Hi, we need a toy camera quadcopter for next Christmas: teenagers and first-time pilots, mostly flying in living rooms and on calm lawns. We sell under our own brand and have it built under contract, 100,000 a year. It should hold its height by itself, flip, land on one key, and show at a glance which end is the nose. Beginners hit walls, so if it flies level into a flat one, guards must touch before blades. A corner should take 25 N pressed on it at the rotor. Propellers and guards get replaced at home, with nothing more than a small cross-head screwdriver, and the battery comes out by hand.

Ready to fly, it has to fit a tray 300 x 300 mm and 65 mm high, and weigh under 110 g. It runs on one 3.7 V lithium cell, hovers on 13 W, and gives 4.8 minutes of hover per charge. Our charging lead stays: two 1.0 mm pins at 2.0 mm pitch. So does the 2.4 GHz handset, which must keep its link at 50 m. Video comes from the set we already buy: a 640 x 480 camera, 6.6 mm square and 5.9 mm long, on a ribbon to a 23 x 15 mm WiFi board with two screw holes 18.4 mm apart. It must pass EN 71 and EN 62115.

The aircraft alone, without handset, should leave the factory at under 9 dollars. The maker is a toy moulder with a hand assembly line. Their tools take two side actions at most, and nobody on the line can set clearances by feel.

The designer's answer:

**Air before motors**

Flight time and the 13 W decide the rotors, so I start there. Early sums put the aircraft near 97 g, or about 24 g (0.235 N) a rotor. The ideal power to hover is T^1.5/√(2ρA). A 60 mm propeller, about what a small motor turns directly, needs 1.4 W. A 124 mm one needs 0.67 W. Small propellers would roughly halve the flight, so I take the large ones: 123.6 mm across, on axes at x = ±64 and y = ±66. Side by side, the discs pass with 128 − 123.6 = 4.4 mm between them.

Such a rotor wants about 2.7 mN·m at 4,600 rpm in hover, and 4.7 mN·m at 6,100 rpm for 42 g at full throttle. Brushless motors could drive it directly, but four of them with their controllers don't fit a 9 dollar aircraft. A brushed coreless motor, 8 x 16.5 mm, gives 0.69 mN·m an ampere. Driving directly, it would need 2.7/0.69 = 3.9 A, almost its stall current of 3.7 V/0.89 Ω = 4.2 A. So it gets one spur stage: 11 teeth into 57, module 0.3, ratio 5.18, shafts 10.2 mm apart. At 90% efficiency, and with about 0.15 A lost to idling, 1 A covers hover and 1.6 A full throttle. The motor is rated at 1.15 A, so full throttle is for short bursts only. The controller holds each motor to 2 A, which gives 6 mN·m, and stops all four if one stays at that limit for 0.3 s.

The pinion is nylon and the gear acetal, both moulded. The stainless rotor shaft, 1.96 mm, runs in two bought sintered bronze bushes of 2.0 mm bore, cheaper than ball bearings. Nobody can set end float on this line, so the sizes set it: the gear's hub stands 0.2 mm off the lower flange and the propeller's stem 0.2 mm off the upper one.

The propellers are PP, which fills a 0.35 mm trailing edge without leaving it brittle. A flat on the shaft carries the torque and a 1.2 mm cross screw the lift, so a changed propeller can't fly off through a loose push fit. The front pair is black and the rear pair orange, and two lamps sit in the nose. That tells the pilot which way it points.

**Guards that miss the blades and the scales**

A full ring round each rotor protects best. At 66 mm radius, with a 3.9 x 3 mm rim in PP, it weighs 2π·66·3.9·3·0.0009 = 4.4 g before any spokes, so nearly 18 g for four. An outward loop comes to about 9 g for four, and I choose that. Its bow reaches 74.7 mm from the axis. Toward a wall square to the body it reaches 67.1 mm, against 61.8 mm for the blade, so it touches first by about 5 mm. It climbs 15.7 mm toward the bow and still passes about 7 mm under the blades. Two barbed tongues hold it in the pod, and a firm pull frees it.

**Four arms from one tool**

Arms moulded with the lower shell would save screws, but the tool would span more than 150 mm and one broken arm would scrap the body. Separate arms can all be the same piece: 400,000 a year from one tool with one slide. The front arms lie on the body's seam and the rear ones under it, so each breaks the rim of only one shell. The front rotors stand 7.5 mm higher as a result.

Each arm is an inverted channel in ABS, 10 mm wide and 7.5 mm deep, with 1 mm walls and a long slot lined by two more walls. With 25 N at the rotor, the moment where it enters the body is 25 × 60 = 1,500 N·mm. The section modulus there is about 46 mm³, so the stress is 33 MPa, against roughly 40 MPa at yield.

The root has two eyes 6.5 mm apart. One takes posts from both shells with a 1.7 x 10 mm screw up the middle; the other sits on a peg. The same load pries at the upper shell with about 25 × 60/14 = 107 N. The screw has 5.9 mm of thread in its post, which I estimate strips near 400 N, still to be tested. The 0.06 mm of play in the eyes lets an arm swing about half a degree, or 0.6 mm at the rotor. That leaves the neighbouring discs clear of each other.

**The stack in the body**

From below, the body holds the flight board, a cradle and the battery. The board is four-layer FR4, 30 x 43 x 0.8 mm. It carries the radio, a gyro, and a barometer under foam for holding height. Four spigots of the lower shell pass through the board into the cradle's legs, so four screws clamp both. The radio has a 31 mm wire antenna, a quarter wave at 2.4 GHz.

The bought pouch cell, 300 mAh, needs protection from fingers and crashes. A loose cell behind a door is cheaper, but its leads get pulled at every change. I weld the cell into a closed ABS case that slides in from the tail onto its plug. A barb on the cradle holds it, and pulling the case cams the barb down. The case's socket has the 2.0 mm pitch of the charging lead.

The slide switch carries only the electronics, 0.26 A. A switch for the full 4 × 1.6 + 0.26 = 6.7 A would be larger and dearer. But if the motor drivers stayed on the cell with the switch off, one that fails shorted could run or overheat its motor. So the switch's second pole works a power transistor on the board, 3.3 mm square, that cuts off all four. At full throttle it carries 4 × 1.6 = 6.4 A, and its 8 mΩ turn 6.4² × 0.008 = 0.3 W into heat.

The camera sits in a round housing under the chin, with the WiFi board screwed over it. Shells, arms, covers, housing, cradle and case are all ABS, injection moulded with walls of about 1 mm. Where the mould's halves shut on each other at notches and slits, the edges lean 3.2°. No piece needs more than two side actions: the lower shell has two slides, both drawing forward, and each propeller two pins for its cross screw.

**Leads, assembly and repair**

The motor leads leave the back of the motor, drop down inside its tower, and run one over the other along the arm into the body. Small ribs pinch them there. Motors have two-pole plugs, lamps three and the camera four, so none fits another kind's socket.

Each arm is built aside: bushes, motor with pinion, shaft with gear, then the cover and its screw. The lower shell takes lamps, camera, board and cradle, then the four arms. The plugs go in, the upper shell closes, and four screws come up from below. Propellers, guards and battery go on last.

A propeller costs the owner one screw, and a guard none. With the gear cover's screw out too, shaft and gear drop out together. A motor also means opening the body, because its plug is inside.

**Against the brief**

- Tray: met. 262 x 266 mm over the guards and 55 mm to the front hubs.
- Mass under 110 g: met on paper. The pieces add up to an estimated 97 g, which is 12 g over the 85 g in my spec.
- 13 W hover: to be tested. The estimate is 3.5 A × 3.7 V = 13 W, with nothing to spare. The drivers pulse the motors, so the cell gives less than the 1 A that each motor carries. If the aircraft draws more than 13 W, its pieces must get lighter.
- 4.8 minutes: to be tested. 300 mAh/3.5 A is 5.1 minutes from a full cell, so an ageing one will fall short, and the battery must also be sold as a spare. The 4.8 minutes take 280 mAh, which even a new cell may not give at nearly 12C; then cell and case must grow.
- Flips: to be tested. Full thrust is 168 g, 1.7 times the estimated mass.
- Height hold and one-key landing: to be tested with the firmware.
- Guards first on a flat wall: met, by about 5 mm. A chair leg or a finger can still reach the blades between the loops. Full rings would bring the aircraft to about 97 − 9 + 18 = 106 g before spokes. To hover that on 13 W, the blades would have to reach 61.8 × (106/97)^1.5 = 71 mm, and two rings side by side would fill 4 × (71 + 3.9) = 300 mm, the whole tray, with no gap round the blades. So the loops stay, and pack and manual must warn to keep hands, hair and eyes clear of the rotors. Whether that is enough is for the EN 71 test to show. If it isn't, full rings are needed, and I must ask you for a larger tray or more than 13 W.
- 25 N on a corner: to be tested. The arm has a margin of only about 1.2, with no notches counted, so its walls may have to be thicker.
- Nose recognisable: met, by propeller colour and lamps.
- Home repair and battery by hand: met for propellers; the pull that frees a guard or the battery is to be tested.
- One 3.7 V cell, charging lead and camera set: met, all as given. The socket has 1.06 mm holes at 2.0 mm pitch, the housing seats the 6.6 mm camera, and the WiFi board's screws stand 18.4 mm apart.
- 50 m link, EN 71 and EN 62115: to be tested.
- Two side actions: met, with two at most. Nothing set by feel: not yet. The pinion has no stop on the motor's shaft, so a press fixture must set it 0.5 mm off the motor's face.
- 9 dollars: not costed. Parts, moulding and assembly must be priced before tools are ordered. Brushed motors, plain bushes, shared arms and guards, and the small switch serve it.

Two hazards stay open. The pods are vented and unsealed, so hair and grit can reach the gears; the domes' vents must be closed, and so must the 2 mm hole under each motor's shaft. A driver that fails shorted in use still runs its motor until the pilot switches off. The controller must be able to open the cut-off transistor too, which the circuit doesn't provide yet. The cut-off transistor itself stays connected to the cell and could fail shorted too, so the battery should come out for storage.

design.py (build123d, millimetres) builds the pieces and their assembly, and ends with product, the parts list, where each made piece names the folder of its shop programs. Its other words: bodies: what moves as one, the first standing still; joins: how the copies of a body hold; joints: a tree, each at 0 in the pose drawn; after: joints that move first; holds_by: the pair that keeps a setting, or hand, or load; stops: copies that meet at the end of a range; couples: gears, screws, belts and cables; cables: drawn only; order: each copy with the way it comes from, and how far; show: about six seconds of the product at work; comes_out: pulls right out; limbs: a latch, tab or flap that bends as part of its piece; yearly: how many are made in a year; spec: the ratings, loads, sizes and flows of such a product; drives: what moves each axis; tools: tool points with their payload; balances: it walks, flies, swims or balances; tolerances: datums, sizes and fits that matter, by piece. Part 1 of 2:

FILE: design.py
"""Toy camera quadcopter: four geared rotors with loop guards on a slim moulded body. The nose points to -y; left and right are the pilot's."""

import functools
import math

from build123d import *


WALL = 1.0
DRAFT = 1.0
SHUT_OFF = 3.2  # lean of the edges of notches and slits, along which the mould's halves shut on each other
INSIDE_R, ROOT_R, CREASE_R = 0.55, 0.3, 2.5  # between the walls of the shells and the battery's lid, at the roots of ribs, and under the roof's creases
PLAY = 0.1

# Rotor axes
ROTOR_X, ROTOR_Y = 64, 66
# name: side in x, side in y, hand (1 is clockwise from above), blade angle
ROTORS = {"front left": (1, -1, 1, 53), "front right": (-1, -1, -1, 136), "rear right": (-1, 1, 1, 48), "rear left": (1, 1, -1, 147)}

# Tapping screws: 1.4 for covers and boards, 1.7 through the arms' roots, 1.2 across the propellers' stems
SCREW_D, SCREW_L, PILOT_D, CLEAR_D, HEAD_ROOM_D, BOSS_D = 1.4, 5, 1.1, 1.6, 3.0, 3.2
BODY_SCREW_D, BODY_SCREW_L, BODY_PILOT_D, BODY_CLEAR_D, BODY_HEAD_ROOM_D = 1.7, 10, 1.35, 1.9, 3.5
CROSS_SCREW_D, CROSS_PILOT_D, CROSS_HOLE_D, CROSS_HEAD_ROOM_D = 1.2, 0.96, 1.25, 2.5
SCREW_HEADS = {CROSS_SCREW_D: (2.3, 1.0), SCREW_D: (2.7, 1.16), BODY_SCREW_D: (3.2, 1.41)}  # across and high

# Gear stage
MODULE, PINION_TEETH, GEAR_TEETH = 0.3, 11, 57
PRESSURE_ANGLE, SHIFT, BACKLASH = 20, 0.3, 0.1
RATIO = GEAR_TEETH / PINION_TEETH
MOTOR_X = -MODULE * (PINION_TEETH + GEAR_TEETH) / 2
GEAR_Z, GEAR_FACE, GEAR_HUB_D, GEAR_HUB_H, GEAR_BOSS_D = -6.3, 2.0, 4.2, 3.2, 5.2
PINION_Z, PINION_FACE = -6.8, 3.0

# Coreless motor 8 x 16.5
MOTOR_D, MOTOR_L, MOTOR_SHAFT_D, MOTOR_SHAFT_L, MOTOR_Z = 8, 16.5, 1.0, 5, -3.3
MOTOR_TOP = MOTOR_Z + MOTOR_L
MOTOR_RIBS = (0, 122, 238)  # crush ribs of the seat

# Rotor shaft and bushes. The gear's hub and the propeller's stem each stand 0.2 off a flange, which is the end float.
SHAFT_D, SHAFT_HEAD_D, SHAFT_HEAD_H = 1.96, 3.0, 0.7
SHAFT_FLAT_L, SHAFT_FLAT_DEPTH, CROSS_AT = 5.5, 0.3, 2.6  # the flat and the cross hole, from the tip
GEAR_SEAT_D, GEAR_SEAT_L = 2.1, 2.5  # the seat and its cone end inside the gear's hub, clear of the lower bush
BUSH_BORE, BUSH_D, BUSH_L, BUSH_FLANGE_D, BUSH_FLANGE_H = 2.0, 3.5, 2.4, 4.5, 0.6
BUSH_LEAD = 0.25
GRIP, KNURL_GRIP = 0.05, 0.09  # interference of press fits, and of acetal on the shaft's knurl
BORE_LIMIT, PINION_LIMIT = 0.035, 0.03  # each way, on the moulded bores of the drive's press fits
SLIP = 0.06  # clearance of the fits that locate

# Arm and pod: the rotor axis is z, the body lies toward -x, the gear cover's seam is z = 0.
ARM_W, ARM_TOP, ARM_UNDER, ARM_L, ARM_EDGE_R, ARM_ROOF_T = 10, 5, 2.5, 68.2, 1.3, 1.15
SLOT_W, SLOT_L, SLOT_X, SLOT_WALL = 3.4, 29, -37.5, 1.1
ROOT_X, POST_D, ROOT_SPLIT_Z = -65, 3.8, 0.6  # the shells' posts meet inside the arm's root
PEG_X, PEG_H = -71.5, 5  # a peg of the lower shell clocks the arm by a second eye
ROOT_RIB_X, ROOT_RIB_L = PEG_X - 1.5, 9  # the upper shell's rib on the root, from its inner end into the post
EYE_R, CEILING_Z = POST_D / 2 + WALL + 0.05, ARM_TOP - ARM_ROOF_T
COVER_SCREW_X, COVER_SEAT_Z, COVER_NECK_X, COVER_TAIL_D = -19.2, -1.3, -15.9, 5.2
LEAD_D, PINCH_R, PINCH_XS = 0.7, 0.6, (-28, -46, -58)  # 28 AWG leads, and the ribs that pinch them in the arm's channels
POD_R, DOME_Z, CUP_DEPTH, CUP_WALL = 12, 1.8, 8.4, 1.1
CROWN_R, CROWN_Z, WELL_R, WELL_Z = 5.3, 13.3, 3.7, 12.2
TOWER_R, TOWER_H, TOWER_CEILING, TOWER_DRAFT = 5.5, 15.4, 14.3, 1.3
DUCT_W, DUCT_REACH = 1.5, 5.0  # way for the motor leads
SLIT_W, SLIT_Z, SLIT_ANGLES = 1.0, 7.5, (100, 145, 215, 260)
VENT_AT, VENT_L, VENT_W, VENT_PITCH, VENTS = 8.85, 3.1, 1.8, 36, 8
TUBE_D, TUBE_Z = 5.5, -2.3
FOOT_D, FOOT_AT, FOOT_ANGLE = 6.8, 7.3, 45

# Guard, in the pod's coordinates
GUARD_REACH, GUARD_BOW_W, GUARD_LEG_W, GUARD_H, GUARD_EDGE_R = 74.7, 4.7, 3.9, 3.0, 1.2
GUARD_ROOT, GUARD_SPREAD, GUARD_CORNER_R, GUARD_COLLAR_R = (12, 8.3), 24.5, 11.5, 14.5
GUARD_FLARE_X, GUARD_FLARE_W, GUARD_FLARE_R, GUARD_CROTCH_R = 6.6, 21.6, 12, 3  # the legs blend into the pod and into the collar
GUARD_RISE = [(15, 0), (25, 0.6), (35, 2.5), (44, 6), (52, 10.7), (59, 14.2), (68, 15.7)]
# Its two tongues slide through two windowed ribs in the pod. Their barbs catch behind the inner one, and let go at a firm pull.
TONGUE = [(11.6, 3.0), (5.6, 3.0), (-2.0, 4.6), (-3.2, 4.6), (-3.6, 4.0), (-4.0, 4.0), (-5.8, 4.9), (-5.8, 6.2), (-2.0, 6.5), (5.6, 7.1), (9.6, 7.1)]
WINDOWS = [(6.4, 2.8, 7.3), (-2.6, 4.5, 7.2)]  # x of the rib, y from, y to
KEY = [(11.6, 3.0), (3.6, 3.0), (3.6, 1.7), (11.6, 1.7)]  # a fin on one tongue; upside down it meets the outer rib before the barbs catch
WINDOW_H, SILL_H, RIB_T = GUARD_H + 0.2, 2.0, 1.0

# Propeller: z = 0 is the plane of the tips, where the shaft ends. The shaft's flat carries the torque, and a cross screw the lift.
# It is of PP, which fills the thin trailing edge and does not snap there.
PROP_R, PROP_Z, TIP_R = 61.8, 24.2, 4
SHAFT_L = PROP_Z - GEAR_Z
# radius, leading edge (y, z), trailing edge (y, z), thickness
BLADE = [(2.5, -2.6, 1.8, 2.6, 0.5, 2.0), (7.5, -4.3, 2.6, 5.5, -0.9, 1.5), (12.5, -6.0, 2.9, 9.8, -2.7, 1.25), (17.5, -6.9, 3.0, 11.3, -3.2, 1.15),
         (22.5, -7.0, 2.8, 10.8, -2.9, 1.1), (27.5, -6.8, 2.6, 10.0, -2.5, 1.1), (32.5, -6.4, 2.3, 9.2, -2.2, 1.05), (37.5, -6.0, 2.0, 8.4, -1.9, 1.05),
         (42.5, -5.6, 1.7, 7.6, -1.6, 1.0), (47.5, -5.2, 1.4, 6.7, -1.3, 1.0), (52.5, -4.8, 1.1, 5.8, -1.1, 1.0), (57.5, -4.4, 0.8, 4.9, -0.9, 1.0),
         (62.5, -4.0, 0.5, 4.0, -0.7, 1.0)]
CAMBER = 0.055
AEROFOIL = [(0.03, 0.46), (0.12, 0.83), (0.3, 1), (0.6, 0.92)]  # share of the chord, share of the thickness
TAPER_L, TAPER_T, TRAILING_EDGE = 1.4, 0.8, 0.35  # the last of the chord, and its thickness at both ends
HUB_R, HUB_Z, HUB_TOP, STEM_D, STEM_L = 4.0, 0.3, 7.6, 6.0, 11.2
HUB_CORE_D, HUB_CORE_Z, CROSS_SEAT = 1.3, 5.2, 2.0

# Body. Plans are left halves (x, y) from nose to tail, at the seam.
SEAM_Z, BELLY_Z = 20.75, 10.7
REAR_Z, FRONT_Z = SEAM_Z - ARM_TOP, SEAM_Z + ARM_UNDER  # of the pods: the rear arms lie under the seam, the front ones on it
SEAM_RAMP = [(-31, SEAM_Z), (-41.7, 26.8), (-42.2, 36)]  # (y, z)
SIDE_PLAN = [(20.2, -42.8), (21.3, -34), (21.3, -14.5), (17.9, -11.1)]
BACK_PLAN = [(0, -48.6), (15.6, -47.8), *SIDE_PLAN, (16.4, 22), (12.9, 27.5)]
HIP_PLAN = [(21.8, 12), (21.8, 31.6), (15.5, 31.9), (15.4, 42)]
DECK_PLAN = [(14, 3.1), *HIP_PLAN]
HULL_PLAN = [*SIDE_PLAN[1:], (17.1, 6.6), *HIP_PLAN]
HULL_FRONT, BULKHEAD = (19.2, -50), (20.05, -43.2)
KEEL_PLAN = [(15.3, -23.7), (15.3, -15.5), (26, -4.8), (26, 47)]
CHIN = [(-51, 24.9, 5), (-43, 22.9, 5), (-31, 19.0, 1), (-4, 18, 1)]  # underside of the chest: y, z, rise at ROOF_SPAN
TAIL_RAKE = [(38.5, BELLY_Z), (42.8, 20)]  # (y, z)
# y, half width of the crown strip, height of its middle and of its edge, height of the side facet at ROOF_SPAN
ROOF = [(-50, 14.3, 32.9, 32.6, 29.8), (-39, 14.0, 35.3, 34.7, 30.4), (-26, 13.6, 37.0, 36.3, 30.9), (-13, 13.1, 37.7, 37.0, 31.3),
        (0, 12.5, 37.7, 37.0, 31.5), (13, 11.8, 37.0, 36.4, 31.2), (26, 11.2, 35.6, 35.1, 30.5), (39, 10.8, 33.6, 33.2, 29.3)]
ROOF_SPAN, ROOF_T, EDGE_R = 23, 1.2, 0.7
DECK = [(0, 27.9, 23.9), (22, 27.9, 23.9), (44, 26.2, 22.8)]  # y, height at DECK_EDGE and at ROOF_SPAN
DECK_EDGE = 11
DIMPLE_Y, DIMPLE_PITCH, DIMPLE_X, DIMPLE_W, DIMPLE_DEPTH = 0.7, 6.8, 13.6, 4.2, 0.35
NOSE_PLAN = [(0, -48.3), (14.2, -47.6), (24, -44.8), (24, 50)]
NOSE_Z, NOSE_LEAN = 32.5, 12
GRILLE_W, GRILLE_Z, GRILLE_PITCH, GROOVE_W, GROOVE_DEPTH, GROOVES = 26.6, 25.4, 1.8, 1.0, 0.6, 4
LAMP_X, LAMP_Y, LAMP_Z, LAMP_D, LAMP_POCKET_Y = 16.9, -42.2, 27.7, 3, -43.5
BEZEL_D, BEZEL_L = 5.4, 2.3
LAMP_L, LAMP_FLANGE_H, LAMP_PITCH, LAMP_PIN_L = 5.16, 1, 2.5, 4  # standard 3 mm LED
SKID_X, SKID_Y, SKID_T, SKID_L, SKID_BEAD = 13.1, -18.6, 3.0, 7.6, 0.9
AIR_SLOTS = [*[(x, -38.2) for x in (-11.4, -9, 9, 11.4)], *[(x, 30) for x in (-4.8, -2.4, 0, 2.4, 4.8)]]  # in under the chin, out at the tail
AIR_SLOT_W, AIR_SLOT_L = 1.3, 6

# Camera and WiFi module
CAMERA_Y, CAMERA_Z, CAMERA_R, CAMERA_L, LENS_D = -31, 16.6, 6.5, 5.9, 6.6
CAMERA_EAR_X, CAMERA_EAR_Z, SENSOR_T = 9.2, 24.5, 2.8
WIFI_W, WIFI_L, WIFI_T, WIFI_Z, RIBBON_Y = 23, 15, 0.8, CAMERA_EAR_Z + WALL, 2.5

# Flight board
BOARD_PLAN = [(11.4, -21.7), (11.4, -18.2), (10, -16.8), (10, -13.5), (11.5, -12), (15, -12), (15, 12), (11.5, 12), (10, 13.5), (10, 16.8), (10.8, 17.6), (10.8, 21.3)]
BOARD_Z, BOARD_T = 15.6, 0.8
BOARD_TOP = BOARD_Z + BOARD_T
BOARD_HOLES = [(x * side, y) for x, y in ((8.8, -19), (8, 18.6)) for side in (1, -1)]
SPIGOT_D, SPIGOT_H, BOARD_HOLE_D = 2.9, 2.8, 3.0  # the hull's spigots pass through the board into the cradle's legs
BOARD_SEAT_Z = BOARD_Z + SPIGOT_H + PLAY + WALL  # under the screw heads
# Sockets of 1.25 mm pitch (PicoBlade): x, y, turn, poles. Motors, lamps and camera each have a pole count of their own.
SOCKETS = {"front left": (12.4, -8, 90, 2), "front right": (-12.4, -8, 270, 2), "rear right": (-12.4, 8, 270, 2), "rear left": (12.4, 8, 90, 2),
           "lamps": (-3.9, -17.9, 90, 3), "camera": (2.65, -18.3, 0, 4)}
SOCKET_PITCH, SOCKET_ENDS, SOCKET_W, SOCKET_H = 1.25, 3.0, 3.2, 4.2
PLUG_ENDS, PLUG_W, PLUG_Z, PLUG_TOP = 2.1, 2.3, 1.5, 5.7
SUPPLY_PADS = [(2.3, -12.8), (-2.3, -12.8)]  # plus, minus
ANTENNA_PAD, BAROMETER_AT, SWITCH_AT = (0, 19.3), (3.9, -6), (9.5, 0)
TRANSISTOR_AT, TRANSISTOR_W, TRANSISTOR_H = (6.5, -12.5), 3.3, 0.8  # cuts off the motors, beside the supply's plus pad
SWITCH_L, SWITCH_W, SWITCH_H, KNOB_W, KNOB_H, SWITCH_THROW = 9, 3.6, 3.5, 1.5, 2, 2  # C&K JS202011JCQN
SLIDER_L, SLIDER_W, SLIDER_PROUD, SLIDER_WINGS = 4.4, 5, 1.6, 7.2  # the thumb piece under the belly
FOAM_W, FOAM_H, FOAM_FITTED = 6, 6, 4.4  # it is drawn free, and sits squeezed between cradle and board

# Battery: a 3.7 V 300 mAh pouch cell in a case that slides in from the tail
CELL_W, CELL_L, CELL_T, CELL_Y = 20, 32, 7.5, 21.3
PACK_W, PACK_FRONT, PACK_BACK = 22.9, -3, 41.8
PACK_Z, PACK_SEAM, PACK_TOP, PACK_WALL = 22.8, 25.8, 33, 1.1
PACK_FLOOR, BAY_W, BAY_TOP = PACK_Z + WALL, PACK_W + 0.5, PACK_TOP + 0.2
PACK_PLAN = [(PACK_W / 2, PACK_FRONT), (PACK_W / 2, PACK_BACK)]
HUMP_Y, HUMP_BACK, HUMP_Z, HUMP_CROWN, HUMP_FALL = 27.7, 38.2, 35.4, 0.5, 8.5
CONTACT_W, CONTACT_H, CONTACT_PITCH, CONTACT_PIN_D = 6.4, 4.0, 2.0, 1.0  # two-pole connector of 2.0 mm pitch
CRADLE_W, CRADLE_BACK, CRADLE_T, LEG_D = 20, 31, 1.2, 4.9
CRADLE_Z = PACK_Z - CRADLE_T
GUIDE_YS, GUIDE_L, GUIDE_T, GUIDE_FLARE = (0.5, 28), 6, 1.05, 1.2
RAIL_T, RAIL_Z, NOSE_RAMP = 0.9, 30.5, (1.7, 1.0)  # rails under the roof, and the lead-in of the lid's nose
RAIL_L = 27.5  # the rails and the ribs over the battery
LATCH_ROOT, LATCH_W, LATCH_SLIT, LATCH_TURN = 16, 8.4, 1.0, 5.5
BARB_Y, BARB_W, BARB_H, BARB_IN, BARB_OUT = 2.0, 5, 1.1, 30, 50  # its front foot, its size, and the angles of its two faces
LATCH_TIP = BARB_Y - 0.4

BASE = (Align.CENTER, Align.CENTER, Align.MIN)
HANG = (Align.CENTER, Align.CENTER, Align.MAX)


def slope(degrees):
    return math.tan(math.radians(degrees))


def polar(r, degrees):
    return r * math.cos(math.radians(degrees)), r * math.sin(math.radians(degrees))


def pod(name):
    """Where a pod's coordinates lie in the aircraft."""
    sx, sy, *_ = ROTORS[name]
    return Location((sx * ROTOR_X, sy * ROTOR_Y, FRONT_Z if sy < 0 else REAR_Z), (0, 0, math.degrees(math.atan2(sy, sx))))


def on_pod(name, x, y, z):
    return tuple((pod(name) * Pos(x, y, z)).position)


def plan(half, inset=0.0):
    """A symmetric outline from its left half, each side moved in by inset; a point on the middle line becomes a shallow bow."""
    points = [Vector(p) for p in (*half, *[(-x, y) for x, y in reversed(half) if x])]
    inward = [Vector(0, 0, 1).cross(b - a).normalized() for a, b in zip(points, points[1:] + points[:1])]
    points = [p + (m + n) * (inset / (1 + m.dot(n))) for p, m, n in zip(points, inward[-1:] + inward, inward)]
    if half[0][0]:
        return Face(Wire.make_polygon(points))
    return Face(Wire([Edge.make_three_point_arc(points[-1], *points[:2]), *Wire.make_polygon(points[1:], close=False).edges()]))


def block(half, z0, z1, inset=0.0, r=1.5):
    """A plan drawn from z0 to z1 with draft and round corners."""
    with BuildPart() as form:
        loft([Pos(0, 0, z) * plan(half, inset + abs(z - z0) * slope(DRAFT)) for z in (z0, z1)], ruled=True)
        fillet([e for e in form.edges() if abs(e.tangent_at(0.5).Z) > 0.9], max(r - inset, INSIDE_R + 0.15))
    return form.part


def creases(solid):
    """The edges at which two faces meet in a corner."""
    normals = {}
    for face in solid.faces():
        for edge in face.edges():
            normals.setdefault(edge, []).append(face.normal_at(edge @ 0.5))
    return [edge for edge, pair in normals.items() if pair[0].get_angle(pair[-1]) > 20]


def side_view(points):
    """A polygon of (y, z) points on the aircraft's middle plane."""
    return Plane.YZ * Face(Wire.make_polygon(points))


def turned(points):
    """A polygon of (radius, z) points, to revolve about z."""
    return Plane.XZ * Face(Wire.make_polygon(points))


def gear_outline(teeth, shift):
    """Involute teeth, the first one on +x."""
    pitch_r = MODULE * teeth / 2
    base_r = pitch_r * math.cos(math.radians(PRESSURE_ANGLE))
    tip_r, root_r = pitch_r + MODULE * (0.9 + shift), pitch_r - MODULE * (1.25 - shift)
    involute = lambda r: math.degrees(math.tan(a := math.acos(min(base_r / r, 1))) - a)
    thick = MODULE * (math.pi / 2 + 2 * shift * slope(PRESSURE_ANGLE)) - BACKLASH / 2
    half = lambda r: math.degrees(thick / 2 / pitch_r) + involute(pitch_r) - involute(r)
    start_r, step, edges = max(root_r, base_r), 360 / teeth, []
    radii = [start_r, (start_r + tip_r) / 2, tip_r]
    for middle in (k * step for k in range(teeth)):
        for side in (-1, 1):
            edges.append(Edge.make_three_point_arc(*[polar(r, middle + side * half(r)) for r in radii]))
            if start_r > root_r:
                edges.append(Edge.make_line(*[polar(r, middle + side * half(start_r)) for r in (root_r, start_r)]))
        edges.append(Edge.make_line(polar(tip_r, middle - half(tip_r)), polar(tip_r, middle + half(tip_r))))
        edges.append(Edge.make_line(polar(root_r, middle + half(start_r)), polar(root_r, middle + step - half(start_r))))
    face = Face(Wire(edges))
    return face if face.normal_at().Z > 0 else -face


# ---------------------------------------------------------------- arm, cover, guard


def arm_section(inset=0.0):
    """Across the arm, with draft and round upper edges; it is open underneath."""
    half, top = ARM_W / 2 - inset, ARM_TOP - inset * ARM_ROOF_T / WALL
    lean = (top + ARM_UNDER) * slope(DRAFT)
    with BuildSketch(Plane.YZ) as section:
        Polygon((-half, -ARM_UNDER), (half, -ARM_UNDER), (half - lean, top), (lean - half, top), align=None)
        fillet(section.vertices().group_by(Axis.Y)[-1], ARM_EDGE_R - inset)
    return section.sketch


def arm_slot(grow=0.0, ends=(SLOT_X - SLOT_L / 2, SLOT_X + SLOT_L / 2)):
    """The long slot, or the wall round it, widening upward."""
    with BuildPart() as slot:
        for z in (-ARM_UNDER, ARM_TOP - grow / 2):
            wide = 2 * grow + 2 * z * slope(0.6)
            with BuildSketch(Plane.XY.offset(z)):
                with Locations((sum(ends) / 2, 0)):
                    SlotOverall(ends[1] - ends[0] + wide, SLOT_W + wide)
        loft()
    return slot.part


def cover_room():
    """The gear cover's place under the pod, up to the ends of the arm's side walls."""
    with BuildPart() as room:
        with BuildSketch():
            with Locations((COVER_NECK_X - PLAY, 0)):
                Rectangle(5 * POD_R, 5 * POD_R, align=(Align.MIN, Align.CENTER))
        extrude(amount=-ARM_UNDER, taper=-SHUT_OFF)
    return room.part


def past_arm():
    """All that lies beyond the leaning ends of the arm's side walls, inside the body."""
    with BuildPart() as room:
        with BuildSketch(Plane.XY.offset(-ARM_UNDER)):
            with Locations((-ARM_L, 0)):
                Rectangle(2 * ARM_W, 2 * ARM_W, align=(Align.MAX, Align.CENTER))
        extrude(amount=ARM_UNDER + ARM_TOP, taper=-SHUT_OFF)
    return room.part


def dome(inset=0.0):
    """The pod's skirt and dome, up to the crown."""
    r = POD_R - inset - DOME_Z * slope(DRAFT)
    top = WELL_Z - inset if inset else DOME_Z + math.sqrt(r * r - CROWN_R**2)
    end = math.degrees(math.asin((top - DOME_Z) / r))
    on_arc = lambda a: Vector(0, DOME_Z) + Vector(polar(r, a))
    with BuildPart() as form:
        with BuildSketch(Plane.XZ):
            with BuildLine():
                Polyline(on_arc(end), (0, top), (0, 0), (POD_R - inset, 0), (r, DOME_Z))
                ThreePointArc(on_arc(0), on_arc(end / 2), on_arc(end))
            make_face()
        revolve(axis=Axis.Z)
    return form.part


def tower_plan(inset=0.0):
    """The motor tower, with the rib that holds the leads on its inboard side."""
    with BuildSketch() as outline:
        with Locations((MOTOR_X, 0)):
            Circle(TOWER_R - inset)
        with Locations((MOTOR_X - DUCT_REACH, 0)):
            RectangleRounded(2 * (1.4 - inset), DUCT_W + 2 * (1.5 - inset), 1.3 - inset)
    return outline.sketch


def dome_vents():
    """The leaf-shaped vents round the dome."""
    with BuildPart() as vent:
        for z, grow in ((GUARD_H + 0.5, -0.1), (CROWN_Z, 0.1)):
            with BuildSketch(Plane.XY.offset(z)):
                with BuildLine():
                    for way in (1, -1):
                        SagittaArc((-way * (VENT_L / 2 + grow), 0), (way * (VENT_L / 2 + grow), 0), VENT_W / 2 + grow)
                make_face()
        loft()
    with BuildPart() as vents:
        with PolarLocations(VENT_AT, VENTS, -(VENTS - 1) / 2 * VENT_PITCH, VENTS * VENT_PITCH):
            add(vent.part)
    return vents.part


def tower_slits():
    with BuildPart() as slits:
        for angle in SLIT_ANGLES:
            sill = SLIT_Z + (1.5 if abs(angle - 180) > 45 else 0)
            with BuildSketch(Plane.XY.offset(sill)):
                with Locations(Pos(MOTOR_X, 0) * Rot(0, 0, angle) * Pos(4.7, 0)):
                    Rectangle(1.6, SLIT_W)
            extrude(amount=TOWER_H - sill + 0.5, taper=-SHUT_OFF)
    return slits.part


def guard_wedge(grow):
    """The wedge between the middle lines of the guard's legs, widened by grow."""
    along, out = Vector(polar(1, GUARD_SPREAD)), Vector(polar(1, GUARD_SPREAD + 90))
    near, far = (Vector(GUARD_ROOT) + out * grow + along * s for s in (-10, 90))
    return Face(Wire.make_polygon([(near.X, -near.Y), (far.X, -far.Y), (far.X, far.Y), (near.X, near.Y)]))


def guard_notch():
    with BuildPart() as notch:
        lean = WINDOW_H * slope(SHUT_OFF)
        loft([guard_wedge(GUARD_LEG_W / 2 + PLAY + lean), Pos(0, 0, WINDOW_H) * guard_wedge(GUARD_LEG_W / 2 + PLAY)])
        Cone(POD_R + 1 + lean, POD_R + 1, WINDOW_H, align=BASE, mode=Mode.INTERSECT)
    return notch.part


def guard_windows():
    """The windows in the pod's ribs, each run on to the outside; one is wider, for the key."""
    with BuildPart() as windows:
        for x, near, far in WINDOWS:
            with Locations(*[(x - RIB_T, side * (near + far) / 2) for side in (1, -1)]):
                Box(3 * POD_R, far - near, WINDOW_H, align=(Align.MIN, Align.CENTER, Align.MIN))
        with Locations((WINDOWS[0][0] - RIB_T, KEY[-1][1] - 2 * PLAY)):
            Box(3 * POD_R, 2, WINDOW_H, align=Align.MIN)
    return windows.part


def guard_ribs():
    # Two windowed ribs across the pod take the guard's tongues
    with BuildPart() as room:
        add(dome(WALL / 2))
        add(dome_vents(), mode=Mode.SUBTRACT)
        add(guard_notch(), mode=Mode.SUBTRACT)
        add(dome(WALL))
        Cylinder(POD_R - WALL - 0.25, SILL_H, align=HANG)
    with BuildPart() as ribs:
        with BuildSketch(Plane.XY.offset(-SILL_H)):
            for x, _, far in WINDOWS:
                with Locations((x, 0)):
                    Rectangle(RIB_T, 2 * (far + 1.5))
        extrude(amount=WELL_Z + SILL_H, taper=-0.6)
        add(room.part, mode=Mode.INTERSECT)
        add(guard_windows(), mode=Mode.SUBTRACT)
    return ribs.part


def upper_bush_seat(grow=0.0):
    """The well in the crown, and under it the seat of the upper bush."""
    r, floor = (BUSH_D - GRIP) / 2 + grow, WELL_Z - BUSH_L - 0.3
    with BuildPart() as seat:
        revolve(turned([(0, floor), (r, floor), (r, WELL_Z - 0.3), (r + 0.2, WELL_Z), (WELL_R, WELL_Z), (WELL_R + 0.1, CROWN_Z), (0, CROWN_Z)]), Axis.Z)
    return seat.part


@functools.cache
def make_arm():
    seat_r = (MOTOR_D - GRIP) / 2
    with BuildPart() as arm:
        add(dome())
        extrude(arm_section(), ARM_L, dir=(-1, 0, 0))
        add(cover_room(), mode=Mode.SUBTRACT)
        add(past_arm(), mode=Mode.SUBTRACT)
        with BuildPart() as tower:
            extrude(tower_plan(), TOWER_H, taper=TOWER_DRAFT)
            fillet(tower.edges().group_by(Axis.Z)[-1], 0.8)
        add(dome(WALL), mode=Mode.SUBTRACT)
        extrude(arm_section(WALL), ARM_L, dir=(-1, 0, 0), mode=Mode.SUBTRACT)
        add(guard_notch(), mode=Mode.SUBTRACT)
        add(dome_vents(), mode=Mode.SUBTRACT)
        revolve(turned([(0, WELL_Z - 0.5), (CROWN_R, WELL_Z - 0.5), (CROWN_R, CROWN_Z - 0.4), (CROWN_R - 0.4, CROWN_Z), (0, CROWN_Z)]), Axis.Z)
        # Motor sleeve and bearing tube, tied by a web
        with Locations((MOTOR_X, 0)):
            Cone(seat_r + 1.12, seat_r + 1.24, WELL_Z - WALL / 2, align=BASE)
        with Locations((0, 0, TUBE_Z)):
            Cone(TUBE_D / 2, TUBE_D / 2 + 0.15, WELL_Z - TUBE_Z - 0.5, align=BASE)
        with BuildSketch(Plane.XY.offset(WELL_Z - 0.7)):
            with Locations((MOTOR_X / 2 + 0.7, 0)):
                Rectangle(-MOTOR_X / 2, 1.3)
        extrude(amount=-(WELL_Z - 0.7), taper=0.6)
        add(guard_ribs())
        # The slot's walls run on as ribs to the boss for the body's post
        add(arm_slot(SLOT_WALL, (ROOT_X - SLOT_W / 2, SLOT_X + SLOT_L / 2)))
        with BuildSketch(Plane.XY.offset(-ARM_UNDER)):
            near, far = SLOT_X - SLOT_L / 2 - SLOT_WALL, ROOT_X + POST_D / 2 + WALL + 0.2
            with Locations(((near + far) / 2, 0)):
                RectangleRounded(near - far, SLOT_W - 0.1, 1)
        extrude(amount=ARM_UNDER + CEILING_Z, taper=0.6, mode=Mode.SUBTRACT)
        # Root: an eye for the posts and the screw, and a blind one for the peg
        with BuildSketch(Plane.XY.offset(-ARM_UNDER)):
            with Locations((ROOT_X, 0), (PEG_X, 0)):
                Circle(EYE_R)
            with Locations(((ROOT_X + PEG_X) / 2, 0)):
                Rectangle(ROOT_X - PEG_X, SLOT_W)
        extrude(amount=ARM_UNDER + ARM_TOP - WALL, taper=-0.6)
        with BuildSketch(Plane.XY.offset(ARM_TOP)):
            with Locations(((ROOT_X + PEG_X) / 2, 0)):
                SlotCenterToCenter(ROOT_X - PEG_X, 2 * EYE_R + 0.3)
        extrude(amount=-WALL)
        eye_r = (POST_D + SLIP) / 2
        for x, top, draft in ((ROOT_X, ARM_TOP, 0.07), (PEG_X, CEILING_Z, -0.06)):
            with Locations((x, 0, -ARM_UNDER)):
                Cone(eye_r, eye_r + draft, ARM_UNDER + top, align=BASE, mode=Mode.SUBTRACT)
                Cone(eye_r + 0.2, eye_r - 0.1, 0.5, align=BASE, mode=Mode.SUBTRACT)
        add(arm_slot(), mode=Mode.SUBTRACT)
        with BuildSketch(Plane.XY.offset(-1)):
            with Locations(*[(x, side * (SLOT_W / 2 + WALL)) for x in PINCH_XS for side in (1, -1)]):
                Circle(PINCH_R)
        extrude(amount=ARM_TOP + 1 - WALL / 2, taper=-0.6)
        with Locations((COVER_SCREW_X, 0)):
            Cone(BOSS_D / 2, BOSS_D / 2 + 0.1, ARM_TOP - WALL / 2, align=BASE)
        # Motor seat: three crush ribs hold the can upright along its length, and a pad under the ceiling keeps room for the leads
        with Locations((MOTOR_X, 0)):
            Cone(seat_r + 0.21, seat_r + 0.07, TOWER_CEILING, align=BASE, mode=Mode.SUBTRACT)
        rib = turned([(seat_r + 0.3, 0), (seat_r + 0.3, TOWER_CEILING), (seat_r, TOWER_CEILING), (seat_r, 0.8)])
        for angle in MOTOR_RIBS:
            revolve(Pos(MOTOR_X, 0) * Rot(0, 0, angle - 4) * rib, Axis((MOTOR_X, 0, 0), (0, 0, 1)), 8)
        with Locations((MOTOR_X + 1.8, 0, MOTOR_TOP)):
            Box(1.2, 4, TOWER_CEILING - MOTOR_TOP, align=BASE)
        with BuildSketch():
            with Locations((MOTOR_X - DUCT_REACH / 2, 0)):
                Rectangle(DUCT_REACH + 0.3, DUCT_W + 0.3)
        extrude(amount=TOWER_CEILING, taper=0.7, mode=Mode.SUBTRACT)
        with BuildSketch():
            with Locations((MOTOR_X - DUCT_REACH, 0)):
                Rectangle(3, 3.6)
        extrude(amount=CEILING_Z, taper=DRAFT, mode=Mode.SUBTRACT)
        # Seats of the bushes
        bore_r, shoulder = (BUSH_D - GRIP) / 2, TUBE_Z + BUSH_L + 0.3
        revolve(turned([(0, TUBE_Z), (bore_r + 0.2, TUBE_Z), (bore_r, TUBE_Z + 0.3), (bore_r, shoulder), (bore_r - 0.1, shoulder), (bore_r - 0.25, WELL_Z), (0, WELL_Z)]), Axis.Z, mode=Mode.SUBTRACT)
        add(upper_bush_seat(), mode=Mode.SUBTRACT)
        add(tower_slits(), mode=Mode.SUBTRACT)
        with Locations((COVER_SCREW_X, 0)):
            Cone(PILOT_D / 2 + 0.02, PILOT_D / 2 - 0.03, ARM_TOP - 0.8, align=BASE, mode=Mode.SUBTRACT)
    return arm.part


def cup(inset=0.0):
    """The gear cup with its lobe under the motor."""
    with BuildPart() as form:
        for x, r in ((0, POD_R), (MOTOR_X, TOWER_R)):
            with BuildPart() as drum:
                with Locations((x, 0)):
                    Cone(r - inset - (CUP_DEPTH - inset) * slope(TOWER_DRAFT), r - inset, CUP_DEPTH - inset, align=HANG)
                fillet(drum.edges().group_by(Axis.Z)[0], 1.4 - inset)
    return form.part


def foot(side, inset=0.0):
    """The hollow foot under a rear pod."""
    with BuildPart() as form:
        with Locations((*polar(FOOT_AT, side * FOOT_ANGLE), inset - REAR_Z)):
            Cone(FOOT_D / 2 - inset - 0.3, FOOT_D / 2 - inset, REAR_Z - CUP_DEPTH + (CUP_WALL + 0.2 - inset if inset else 0.7), align=BASE)
        fillet(form.edges().group_by(Axis.Z)[0], 1.4 - inset)
    return form.part


@functools.cache
def gear_cover(side=0):
    """Shuts the gears in from below, and comes off with one screw; side places a foot."""
    with BuildPart() as cover:
        add(cup())
        # Neck, and the tail that lies between the arm's walls
        with BuildSketch():
            with Locations(((COVER_NECK_X + MOTOR_X) / 2, 0)):
                Rectangle(MOTOR_X - COVER_NECK_X, ARM_W)
            with Locations(((COVER_SCREW_X - COVER_TAIL_D / 2 + MOTOR_X) / 2, 0)):
                RectangleRounded(MOTOR_X - COVER_SCREW_X + COVER_TAIL_D / 2, ARM_W - 2 * WALL - 0.4, COVER_TAIL_D / 2)
        extrude(amount=-ARM_UNDER)
        if side:
            add(foot(side))
            add(foot(side, WALL), mode=Mode.SUBTRACT)
        add(cup(CUP_WALL), mode=Mode.SUBTRACT)
        with Locations((COVER_SCREW_X, 0, COVER_SEAT_Z)):
            Cylinder(HEAD_ROOM_D / 2, ARM_UNDER, align=HANG, mode=Mode.SUBTRACT)
            Cylinder(CLEAR_D / 2, ARM_UNDER, align=BASE, mode=Mode.SUBTRACT)
        with Locations((MOTOR_X, 0, -CUP_DEPTH)):
            Cylinder(MOTOR_SHAFT_D, CUP_WALL, align=BASE, mode=Mode.SUBTRACT)
        # Ribs that rise into the pod's skirt and centre the cup
        floor, inner = WALL / 2 - CUP_DEPTH, POD_R - WALL
        rib = turned([(inner - 1.3, floor), (inner - 0.2, floor), (inner + 0.4, 0), (inner - PLAY, 0), (inner - PLAY, 1), (inner - 0.4, 1.4), (inner - 1.0, 1.4)])
        for angle in (78, 135, 225, 282):
            with BuildPart() as post:
                extrude(rib.rotate(Axis.Z, angle), 1, both=True)
                with BuildSketch(Plane.XY.offset(floor)):
                    with Locations(Rot(0, 0, angle) * Pos(inner, 0)):
                        Rectangle(5, 1.3)
                extrude(amount=CUP_DEPTH + 1, taper=0.6, mode=Mode.INTERSECT)
        # Ledges under the motor's face
        with BuildSketch(Plane.XY.offset(floor)):
            with Locations((MOTOR_X - 1, 3.6), (MOTOR_X - 1, -3.6)):
                Rectangle(1.1, 1.9)
        extrude(amount=MOTOR_Z - floor, taper=0.6)
    return cover.part


def make_front_gear_cover():
    return gear_cover(0)


def make_left_rear_cover():
    return gear_cover(-1)


def make_right_rear_cover():
    return gear_cover(1)


def guard_sweep(low, high):
    """The guard's side view between two heights over its rise."""
    (x0, z0), (x1, z1) = GUARD_RISE[0], GUARD_RISE[-1]
    with BuildSketch(Plane.XZ) as view:
        with BuildLine():
            for dz in (low, high):
                Spline(*[(x, z + dz) for x, z in GUARD_RISE], tangents=((1, 0), (1, 0)))
            Polyline((x0, z0 + low), (-40, z0 + low), (-40, z0 + high), (x0, z0 + high))
            Polyline((x1, z1 + low), (120, z1 + low), (120, z1 + high), (x1, z1 + high))
        make_face()
    return view.sketch


@functools.cache
def make_guard():
    with BuildSketch() as window:
        add(guard_wedge(-GUARD_LEG_W / 2))
        Circle(GUARD_REACH - GUARD_BOW_W, mode=Mode.INTERSECT)
        Circle(GUARD_COLLAR_R, mode=Mode.SUBTRACT)
        fillet([v for v in window.vertices() if v.X > GUARD_REACH / 2 and abs(v.Y) > 1], GUARD_CORNER_R - 2)
        fillet([v for v in window.vertices() if v.X < GUARD_COLLAR_R and abs(v.Y) > 1], GUARD_CROTCH_R)
    with BuildSketch() as loop:
        add(guard_wedge(GUARD_LEG_W / 2))
        Circle(GUARD_REACH, mode=Mode.INTERSECT)
        Rectangle(GUARD_REACH / 2, GUARD_FLARE_W, align=(Align.MIN, Align.CENTER))
        fillet([v for v in loop.vertices() if v.X > GUARD_REACH / 2 and abs(v.Y) > 1], GUARD_CORNER_R + 2)
        fillet([v for v in loop.vertices() if GUARD_FLARE_X < v.X < GUARD_REACH / 2], GUARD_FLARE_R)
        add(window.sketch, mode=Mode.SUBTRACT)
    with BuildSketch() as skirt:
        Circle(POD_R + PLAY)
        Rectangle(2 * GUARD_FLARE_X, 2 * POD_R)
        add(guard_wedge(GUARD_LEG_W / 2), mode=Mode.SUBTRACT)
        Circle(POD_R - WALL)
    with BuildPart() as guard:
        extrude(loop.sketch, 25, both=True)
        extrude(guard_sweep(0, GUARD_H), 40, both=True, mode=Mode.INTERSECT)
        sides = [f for f in guard.faces() if abs(f.normal_at().Z) < 0.01]
        rims = [e for f in sides for e in f.edges() if abs(e.tangent_at(0.5).Z) < 0.9 and (e @ 0.5).X > 1]
        fillet(rims, GUARD_EDGE_R)
        extrude(skirt.sketch, GUARD_H, mode=Mode.SUBTRACT)
        with BuildSketch():
            Polygon(*TONGUE[::-1], align=None)
            mirror(about=Plane.XZ)
            Polygon(*KEY, align=None)
        extrude(amount=GUARD_H)
        chamfer(guard.edges().filter_by(lambda e: abs(e.tangent_at(0.5).Z) < 0.1).group_by(Axis.X)[0], 0.4)
    return guard.part


# ---------------------------------------------------------------- rotor


def on_blade(row, share, lift=0.0):
    """A point of a blade section's mean line, at a share of its chord, raised by lift."""
    r, y0, z0, y1, z1, _ = row
    return Vector(r, y0 + (y1 - y0) * share, z0 + (z1 - z0) * share + 4 * CAMBER * (y1 - y0) * share * (1 - share) + lift)


def blade_section(row):
    """An aerofoil with a round nose, which thins to its trailing edge."""
    _, leading, _, trailing, _, thickness = row
    taper = (1 - TAPER_L / (trailing - leading), max(TAPER_T, 0.7 * thickness) / 2)
    half = [*[(share, thick * thickness / 2) for share, thick in AEROFOIL], taper, (1, TRAILING_EDGE / 2)]
    stations = [*[(-math.sqrt(share), on_blade(row, share, lift)) for share, lift in half[::-1]], (0, on_blade(row, 0)),
                *[(math.sqrt(share), on_blade(row, share, -lift)) for share, lift in half]]
    steps, points = zip(*stations)
    return Face(Wire([Edge.make_spline(list(points), parameters=list(steps)), Edge.make_line(points[-1], points[0])]))


def shaft_socket():
    """The propeller's bore: a lead-in, a flat, a step on which the shaft's tip stops, and a core on into the dome."""
    r = (SHAFT_D + SLIP) / 2
    with BuildPart() as socket:
        revolve(turned([(0, -STEM_L), (r + 0.3, -STEM_L), (r, 0.4 - STEM_L), (r, 0), (HUB_CORE_D / 2, 0), (HUB_CORE_D / 2 - 0.06, HUB_CORE_Z), (0, HUB_CORE_Z)]), Axis.Z)
        flat = r - SHAFT_FLAT_DEPTH
        extrude(side_view([(r, 0.4 - SHAFT_FLAT_L), (r, 0), (flat, 0), (flat, 0.9 - SHAFT_FLAT_L)]), r, both=True, mode=Mode.SUBTRACT)
    return socket.part


def cross_screw_way(reach=STEM_D):
    """The pilot hole through the stem, and the pocket that sinks the screw's head."""
    with BuildPart() as way:
        with Locations(Location((0, CROSS_SEAT, -CROSS_AT), (-90, 0, 0))):
            Cylinder(CROSS_HEAD_ROOM_D / 2, reach, align=BASE)
            Cylinder(CROSS_PILOT_D / 2, reach, align=HANG)
    return way.part


@functools.cache
def make_propeller_cw():
    with BuildPart() as blade:
        loft([blade_section(row) for row in BLADE])
        with BuildSketch():
            RectangleRounded(2 * PROP_R, 10.8, TIP_R)
            Rectangle(2 * (PROP_R - TIP_R - 1), 30)
        extrude(amount=10, both=True, mode=Mode.INTERSECT)
    with BuildPart() as propeller:
        stem_r, dome_r = STEM_D / 2, HUB_R - 0.05
        with BuildSketch(Plane.YZ):
            with BuildLine():
                Polyline((0, HUB_TOP), (0, -STEM_L), (stem_r - STEM_L * slope(0.6), -STEM_L), (stem_r, -1))
                RadiusArc((stem_r, -1), (HUB_R, HUB_Z), -1.5)
                Line((HUB_R, HUB_Z), (dome_r, HUB_TOP - dome_r))
                RadiusArc((dome_r, HUB_TOP - dome_r), (0, HUB_TOP), -dome_r)
            make_face()
        revolve(axis=Axis.Z)
        with PolarLocations(0, 2):
            add(blade.part)
        # The shaft's socket and the cross screw's holes
        add(shaft_socket(), mode=Mode.SUBTRACT)
        add(cross_screw_way(), mode=Mode.SUBTRACT)
    return propeller.part


@functools.cache
def make_propeller_ccw():
    with BuildPart() as propeller:
        add(make_propeller_cw())
        mirror(about=Plane.XZ, mode=Mode.REPLACE)
    return propeller.part


@functools.cache
def make_main_gear():
    rim_r = MODULE * GEAR_TEETH / 2 - 1.4
    with BuildPart() as gear:
        extrude(gear_outline(GEAR_TEETH, -SHIFT), GEAR_FACE)
        for z in (0, GEAR_FACE):
            with Locations((0, 0, z)):
                Cylinder(rim_r, GEAR_FACE - WALL, mode=Mode.SUBTRACT)
        Cylinder(GEAR_HUB_D / 2, GEAR_HUB_H, align=BASE)
        chamfer(gear.edges().group_by(Axis.Z)[-1], 0.3)
        Cylinder(GEAR_BOSS_D / 2, GEAR_FACE / 2, align=BASE)
        with PolarLocations((rim_r + GEAR_BOSS_D / 2) / 2, 6, 30):
            Hole(1.5)
        Hole((GEAR_SEAT_D - KNURL_GRIP) / 2)
    return gear.part


@functools.cache
def make_pinion():
    with BuildPart() as pinion:
        extrude(gear_outline(PINION_TEETH, SHIFT), PINION_FACE)
        Hole((MOTOR_SHAFT_D - GRIP) / 2)
    return pinion.part


def shaft_profile(stock=0.0):
    """(radius, z) from the head to the tip; z = 0 is the head's bearing face."""
    r = SHAFT_D / 2 + stock
    return [(0, -SHAFT_HEAD_H), (SHAFT_HEAD_D / 2 - 0.2, -SHAFT_HEAD_H), (SHAFT_HEAD_D / 2, 0.2 - SHAFT_HEAD_H), (SHAFT_HEAD_D / 2, 0), (GEAR_SEAT_D / 2, 0),
            (GEAR_SEAT_D / 2, GEAR_SEAT_L), (r, GEAR_SEAT_L + 0.3), (r, SHAFT_L - 0.3), (SHAFT_D / 2 - 0.15, SHAFT_L), (0, SHAFT_L)]


@functools.cache
def make_rotor_shaft():
    """The gear's seat is knurled. With propeller and cover off, shaft and gear drop out as one spare, and the motor can follow."""
    with BuildPart() as shaft:
        revolve(turned(shaft_profile()), Axis.Z)
        with Locations((0, SHAFT_D / 2 - SHAFT_FLAT_DEPTH, SHAFT_L)):
            Box(SHAFT_D, SHAFT_D, SHAFT_FLAT_L, align=(Align.CENTER, Align.MIN, Align.MAX), mode=Mode.SUBTRACT)
        with Locations(Location((0, 0, SHAFT_L - CROSS_AT), (90, 0, 0))):
            Hole(CROSS_HOLE_D / 2)
    return shaft.part


@functools.cache
def make_bush():
    with BuildPart() as bush:
        Cylinder(BUSH_FLANGE_D / 2, BUSH_FLANGE_H, align=BASE)
        Cylinder(BUSH_D / 2, BUSH_L, align=HANG)
        chamfer(bush.edges().group_by(Axis.Z)[0], BUSH_LEAD)
        Hole(BUSH_BORE / 2)
    return bush.part


@functools.cache
def make_motor_can():
    with BuildPart() as can:
        Cylinder(MOTOR_D / 2, MOTOR_L, align=BASE)
        chamfer(can.edges().group_by(Axis.Z)[0], 0.3)
        chamfer(can.edges().group_by(Axis.Z)[-1], 0.8)
        Cylinder(MOTOR_SHAFT_D / 2 + 0.03, MOTOR_L - 3, align=BASE, mode=Mode.SUBTRACT)
    return can.part


@functools.cache
def make_motor_shaft():
    with BuildPart() as shaft:
        with Locations((0, 0, -MOTOR_SHAFT_L)):
            Cylinder(MOTOR_SHAFT_D / 2, MOTOR_SHAFT_L + MOTOR_L - 3.1, align=BASE)
    return shaft.part


# ---------------------------------------------------------------- body


def roof_section(row, drop, crease_r):
    y, strip, crown, edge, side = row
    at = lambda x, z: Vector(x, y, z - drop)
    skirt = [at(strip, edge), at(ROOF_SPAN, side), at(ROOF_SPAN, 15), at(-ROOF_SPAN, 15), at(-ROOF_SPAN, side), at(-strip, edge)]
    section = Face(Wire([Edge.make_three_point_arc(skirt[-1], at(0, crown), skirt[0]), *Wire.make_polygon(skirt, close=False).edges()]))
    if crease_r:
        section = section.fillet_2d(crease_r, [v for v in section.vertices() if abs(abs(v.X) - strip) < 0.01])
    return section


@functools.cache
def under_roof(drop=0.0, crease_r=0.0):
    """All that lies under the faceted top, lowered by drop. The nose facet meets the rest in a crease."""
    with BuildPart() as form:
        loft([roof_section(row, drop, crease_r) for row in ROOF[:2]])
        loft([roof_section(row, drop, crease_r) for row in ROOF[1:]])
    return form.part


def under_deck(drop=0.0):
    """All that lies under the low deck over the rear arms and beside the battery."""
    halves = [[(DECK_EDGE, y, top - drop), (ROOF_SPAN, y, side - drop), (ROOF_SPAN, y, 15)] for y, top, side in DECK]
    with BuildPart() as form:
        loft([Face(Wire.make_polygon(half + [(-x, y, z) for x, y, z in half[::-1]])) for half in halves])
    return form.part


def below_seam():
    """Side view of all that lies under the upper shell's rim, and ahead of it at the nose."""
    return side_view([(90, SEAM_Z), *SEAM_RAMP, (-90, SEAM_RAMP[-1][1]), (-90, -30), (90, -30)])


def top_rim(solid):
    """The edges where a block's walls meet its top."""
    walls = [e for f in solid.faces() if abs(f.normal_at().Z) < 0.1 for e in f.edges()]
    return [e for f in solid.faces() if f.normal_at().Z > 0.5 for e in f.edges() if e in walls and abs(e.center().X) > PACK_W / 2 + 0.2]

@functools.cache
def upper_form(inset=0.0):
    """The upper shell's outside, or the room that lies inset inside it and is open at the nose."""
    with BuildPart() as form:
        with BuildPart() as back:
            add(block(BACK_PLAN, SEAM_Z, SEAM_Z + 20, inset))
            if inset:
                extrude(below_seam(), 22.5, both=True)
            add(under_roof(inset * ROOF_T / WALL, CREASE_R if inset == WALL else 0), mode=Mode.INTERSECT)
            if not inset:
                fillet(top_rim(back.part), EDGE_R)
            elif inset == WALL:
                fillet([e for e in top_rim(back.part) if e.center().Y > SEAM_RAMP[1][0] and e.center().Z > ROOF[-1][-1] - ROOF_T], INSIDE_R)
        with BuildPart() as deck:
            add(block(DECK_PLAN, SEAM_Z, SEAM_Z + 10, inset))
            add(under_deck(inset), mode=Mode.INTERSECT)
            if inset in (0, WALL):
                fillet(top_rim(deck.part), INSIDE_R if inset else EDGE_R)
        if not inset:
            fillet([e for e in creases(form.part) if DECK[0][2] < e.center().Z < DECK[0][1] + PLAY and abs(e.tangent_at(0.5).Z) < 0.5 and e.center().Y > 0], WALL / 2)
    return form.part


def arm_notch(name):
    """Where an arm passes the body's wall; it widens toward the seam. The arm bears on its end and on the other shell's rim."""
    way = 1 if ROTORS[name][1] < 0 else -1
    rim, end, width = (-ARM_UNDER - 1, ARM_TOP, ARM_W) if way > 0 else (ARM_TOP + 1, -ARM_UNDER, ARM_W + 2 * PLAY)
    with BuildPart() as notch:
        for z in (end, rim):
            lean = abs(z - end) * slope(SHUT_OFF)
            with BuildSketch(Plane.XY.offset(z)):
                with Locations((-ARM_L - 0.4, 0)):
                    Rectangle(16 + lean, width + 2 * lean, align=(Align.MIN, Align.CENTER))
        loft()
        fillet([e for e in notch.edges().filter_by(Axis.X) if abs(e.center().Z - end) < 0.01], ARM_EDGE_R if way > 0 else 0.15)
    return pod(name) * notch.part


def battery_way():
    with BuildPart() as way:
        with BuildSketch(Plane.XY.offset(BAY_TOP)):
            with Locations((0, 35)):
                Rectangle(PACK_W + 2 * PLAY, 24)
        extrude(amount=-15, taper=-SHUT_OFF)
    return way.part


def shell_room():
    """Where the upper shell's ribs and posts may stand: up to the middle of its walls, and under the seam."""
    with BuildPart() as room:
        add(upper_form(WALL / 2))
        Box(42, 60, SEAM_Z, align=BASE)
    return room.part


def root_post(name):
    """The upper shell's post in an arm's eye."""
    with BuildPart() as post:
        with Locations(on_pod(name, ROOT_X, 0, ROOT_SPLIT_Z)):
            Cone(POST_D / 2 + 0.02, POST_D / 2 + 0.13, 12, align=BASE)
    return post.part


def roof_rib(place, length):
    """A round-ended rib of the upper shell, drawn from its free edge up past the roof."""
    with BuildPart() as rib:
        with BuildSketch(Plane(place)):
            SlotOverall(length, RAIL_T)
        extrude(amount=10, taper=-0.6)
    return rib.part


@functools.cache
def make_upper_shell():
    with BuildPart() as dimples:
        with BuildSketch(Plane.XY.offset(30)):
            with Locations((0, DIMPLE_Y + DIMPLE_PITCH)):
                with GridLocations(2 * DIMPLE_X + 8, DIMPLE_PITCH, 2, 3):
                    RectangleRounded(8, DIMPLE_W, 1.6)
        extrude(amount=10)
        add(under_roof(DIMPLE_DEPTH), mode=Mode.SUBTRACT)
    with BuildPart() as shell:
        add(upper_form())
        add(upper_form(WALL), mode=Mode.SUBTRACT)
        add(dimples.part, mode=Mode.SUBTRACT)
        add(battery_way(), mode=Mode.SUBTRACT)
        for name in ("front left", "front right"):
            add(arm_notch(name), mode=Mode.SUBTRACT)
        # Crossed ribs that press on the arms' roots, ribs that hold the battery down, rails that guide it to the plug, and the rear posts, all with round roots
        with BuildPart():
            add([roof_rib(Location(on_pod(name, ROOT_X, 0, ARM_TOP), 90), 10) for name in ROTORS])
            add([roof_rib(pod(name) * Pos(ROOT_RIB_X + ROOT_RIB_L / 2, 0, ARM_TOP), ROOT_RIB_L) for name in ("front left", "front right")])
            for side in (1, -1):
                add([roof_rib(Location((side * x, PACK_FRONT + RAIL_L / 2, z), 90), RAIL_L) for x, z in ((7, BAY_TOP), ((BAY_W + RAIL_T) / 2, RAIL_Z))])
            add([root_post(name) for name in ("rear left", "rear right")])
            add(shell_room(), mode=Mode.INTERSECT)
        fillet(shell.edges(Select.NEW).filter_by(lambda e: abs(e.tangent_at(0.5).Z) < 0.9), ROOT_R)
        # The front posts, and the ribs' runs from the wall to each post and on to the rear roots' inner ends
        with BuildPart():
            add([root_post(name) for name in ("front left", "front right")])
            for name, (_, end, *_) in ROTORS.items():
                start = ROOT_RIB_X if end > 0 else ROOT_X
                with BuildSketch(Plane(pod(name) * Pos(start, 0, ARM_TOP))):
                    Rectangle(ROOT_X + 6 - start, RAIL_T, align=(Align.MIN, Align.CENTER))
                extrude(amount=16, taper=-0.6)
            add(shell_room(), mode=Mode.INTERSECT)
        # The body screws' pilots are cored up to the wall
        for name, (_, end, *_) in ROTORS.items():
            with BuildPart(mode=Mode.SUBTRACT):
                with Locations(on_pod(name, ROOT_X, 0, ROOT_SPLIT_Z)):
                    Cone(BODY_PILOT_D / 2 + 0.03, BODY_PILOT_D / 2 - 0.08, 12, align=BASE)
                add(under_deck(WALL) if end > 0 else under_roof(ROOF_T), mode=Mode.INTERSECT)
    return shell.part


def fascia(back=0.0):
    """All that lies behind the nose's face, which leans back toward the chin."""
    with BuildPart() as form:
        extrude(Pos(0, back - 4 * slope(NOSE_LEAN), NOSE_Z + 4) * plan(NOSE_PLAN), 30, dir=(0, slope(NOSE_LEAN), -1))
    return form.part


def chin_section(row, lift):
    y, z, rise = row
    at = lambda x, dz: Vector(x, y, z + lift + dz)
    bilges = [Edge.make_tangent_arc(at(side * 14, 0), (side, 0, 0), at(side * ROOF_SPAN, rise)) for side in (1, -1)]
    sides = Wire.make_polygon([at(ROOF_SPAN, rise), (ROOF_SPAN, y, 0), (-ROOF_SPAN, y, 0), at(-ROOF_SPAN, rise)], close=False)
    return Face(Wire([Edge.make_line(at(-14, 0), at(14, 0)), bilges[0], *sides.edges(), bilges[1]]))


@functools.cache
def lower_form(inset=0.0):
    """The lower shell's outside before it is cut to the seam, or the room that lies inset inside it."""
    top = NOSE_Z + 2
    flare = (top - SEAM_Z) * slope(DRAFT)
    hollow = inset == WALL
    with BuildPart() as chin:
        loft([chin_section(row, 1.1 * inset) for row in CHIN], ruled=True)
        with BuildPart(mode=Mode.SUBTRACT) as keel:
            add(block(KEEL_PLAN, top, BELLY_Z + WALL if hollow else -1, inset))
            if hollow:
                fillet(keel.edges().group_by(Axis.Z)[0], INSIDE_R)
    with BuildPart() as form:
        add(block([BULKHEAD if inset else HULL_FRONT, *HULL_PLAN], top, BELLY_Z + inset, inset - flare))
        if not inset:
            fillet(form.edges().group_by(Axis.Z)[0], EDGE_R)
        (y0, z0), (y1, z1) = TAIL_RAKE
        extrude(side_view([(y0 - 1.2 * inset, z0), (y1 - 1.2 * inset, z1), (y1 + 5, z1), (y1 + 5, z0)]), 24, both=True, mode=Mode.SUBTRACT)
        if hollow:
            fillet([e for e in creases(form.part) if e.center().Z < SEAM_Z], INSIDE_R)
        if inset:
            add(block([(GRILLE_W / 2, -50), (GRILLE_W / 2, -38)], top, BELLY_Z + 5, inset))
        add(fascia(inset * (WALL + GROOVE_DEPTH)), mode=Mode.INTERSECT)
        add(chin.part, mode=Mode.SUBTRACT)
        if hollow:
            keel_x, keel_y = KEEL_PLAN[0]
            fillet([e for e in creases(form.part) if e.center().Z < NOSE_Z and (e.center().Y < keel_y or abs(e.center().X) > keel_x + 2 * WALL)], INSIDE_R)
    return form.part


def above_seam():
    """All that lies over the lower shell's rim, and over the nose."""
    with BuildPart() as form:
        extrude(side_view([(60, SEAM_Z), *[(y - PLAY * (z > SEAM_Z), z) for y, z in SEAM_RAMP], (60, SEAM_RAMP[-1][1])]), 35, both=True)
        with BuildPart():
            with Locations((0, -45, 25)):
                Box(44, 9, 11, align=BASE)
            add(under_roof(ROOF_T + PLAY), mode=Mode.SUBTRACT)
    return form.part


def lamp_holes():
    with BuildPart() as holes:
        with Locations(*[Location((side * LAMP_X, LAMP_Y + 0.5, LAMP_Z), (90, 0, 0)) for side in (1, -1)]):
            Cylinder(LAMP_D / 2 + PLAY, 7, align=BASE)
    return holes.part


def skid(side):
    """A front leg, with a bead along the inside of its foot."""
    half, top = SKID_T / 2, BELLY_Z + WALL / 2
    with BuildPart() as leg:
        with BuildSketch(Plane.XZ) as section:
            Polygon(*[(side * x, z) for x, z in ((-half - SKID_BEAD, 0), (half - 0.2, 0), (half, top), (-half, top), (-half, 4.2), (-half - SKID_BEAD, 3.0))], align=None)
            fillet(section.vertices().group_by(Axis.Y)[0], 1.5)
        extrude(amount=SKID_L, both=True)
        with BuildSketch(Plane.YZ) as view:
            Polygon((-SKID_L / 2, 0), (SKID_L / 2, 0), (SKID_L / 2 + 1.2, top), (-SKID_L / 2 - 0.4, top), align=None)
            fillet(view.vertices().group_by(Axis.Y)[0], 0.8)
        extrude(amount=SKID_T, both=True, mode=Mode.INTERSECT)
    return Location((side * SKID_X, SKID_Y, 0), (0, 0, side * DRAFT)) * leg.part


def skid_cores():
    # The skids are hollowed from inside the hull, ahead of the pegs' pedestals
    with BuildPart() as cores:
        with BuildSketch(Plane.XY.offset(BELLY_Z + WALL)):
            with Locations((SKID_X, SKID_Y), (-SKID_X, SKID_Y)):
                Rectangle(SKID_T - 2.1 * WALL, SKID_L / 2 - WALL, align=(Align.CENTER, Align.MAX))
        extrude(amount=1.6 - BELLY_Z - WALL, taper=0.6)
    return cores.part


def spigot(d, height):
    """A locating pin with draft and a lead-in."""
    top_r = d / 2 - height * slope(0.55)
    with BuildPart() as pin:
        revolve(turned([(0, 0), (d / 2, 0), (top_r, height - 0.4), (top_r - 0.25, height), (0, height)]), Axis.Z)
    return pin.part


def screw_pockets():
    """The body screws' pockets and holes, from below."""
    with BuildPart() as pockets:
        with Locations(*[on_pod(name, ROOT_X, 0, -ARM_UNDER - WALL) for name in ROTORS]):
            Cone(BODY_HEAD_ROOM_D / 2 + 0.05, BODY_HEAD_ROOM_D / 2, 4, align=HANG)
            Cone(BODY_CLEAR_D / 2 + 0.03, BODY_CLEAR_D / 2 - 0.03, WALL + ARM_UNDER + ROOT_SPLIT_Z - 2 * PLAY, align=BASE)
    return pockets.part


def lower_openings():
    """The camera's hole, the slider's slot and the air slots, all from below."""
    with BuildPart() as openings:
        with Locations((0, CAMERA_Y, CAMERA_Z)):
            Cylinder(CAMERA_R + 0.2, 7, align=BASE)
        with Locations((*SWITCH_AT, BELLY_Z)):
            Box(SWITCH_THROW + SLIDER_L + 0.5, SLIDER_W + 0.5, 2 * WALL + 0.4)
        for x, y in AIR_SLOTS:
            with BuildSketch(Plane.XY.offset(SEAM_Z - 1 if y < 0 else BELLY_Z - 1)):
                with Locations((x, y)):
                    SlotOverall(AIR_SLOT_L, AIR_SLOT_W, rotation=90)
            extrude(amount=5, taper=DRAFT)
    return openings.part
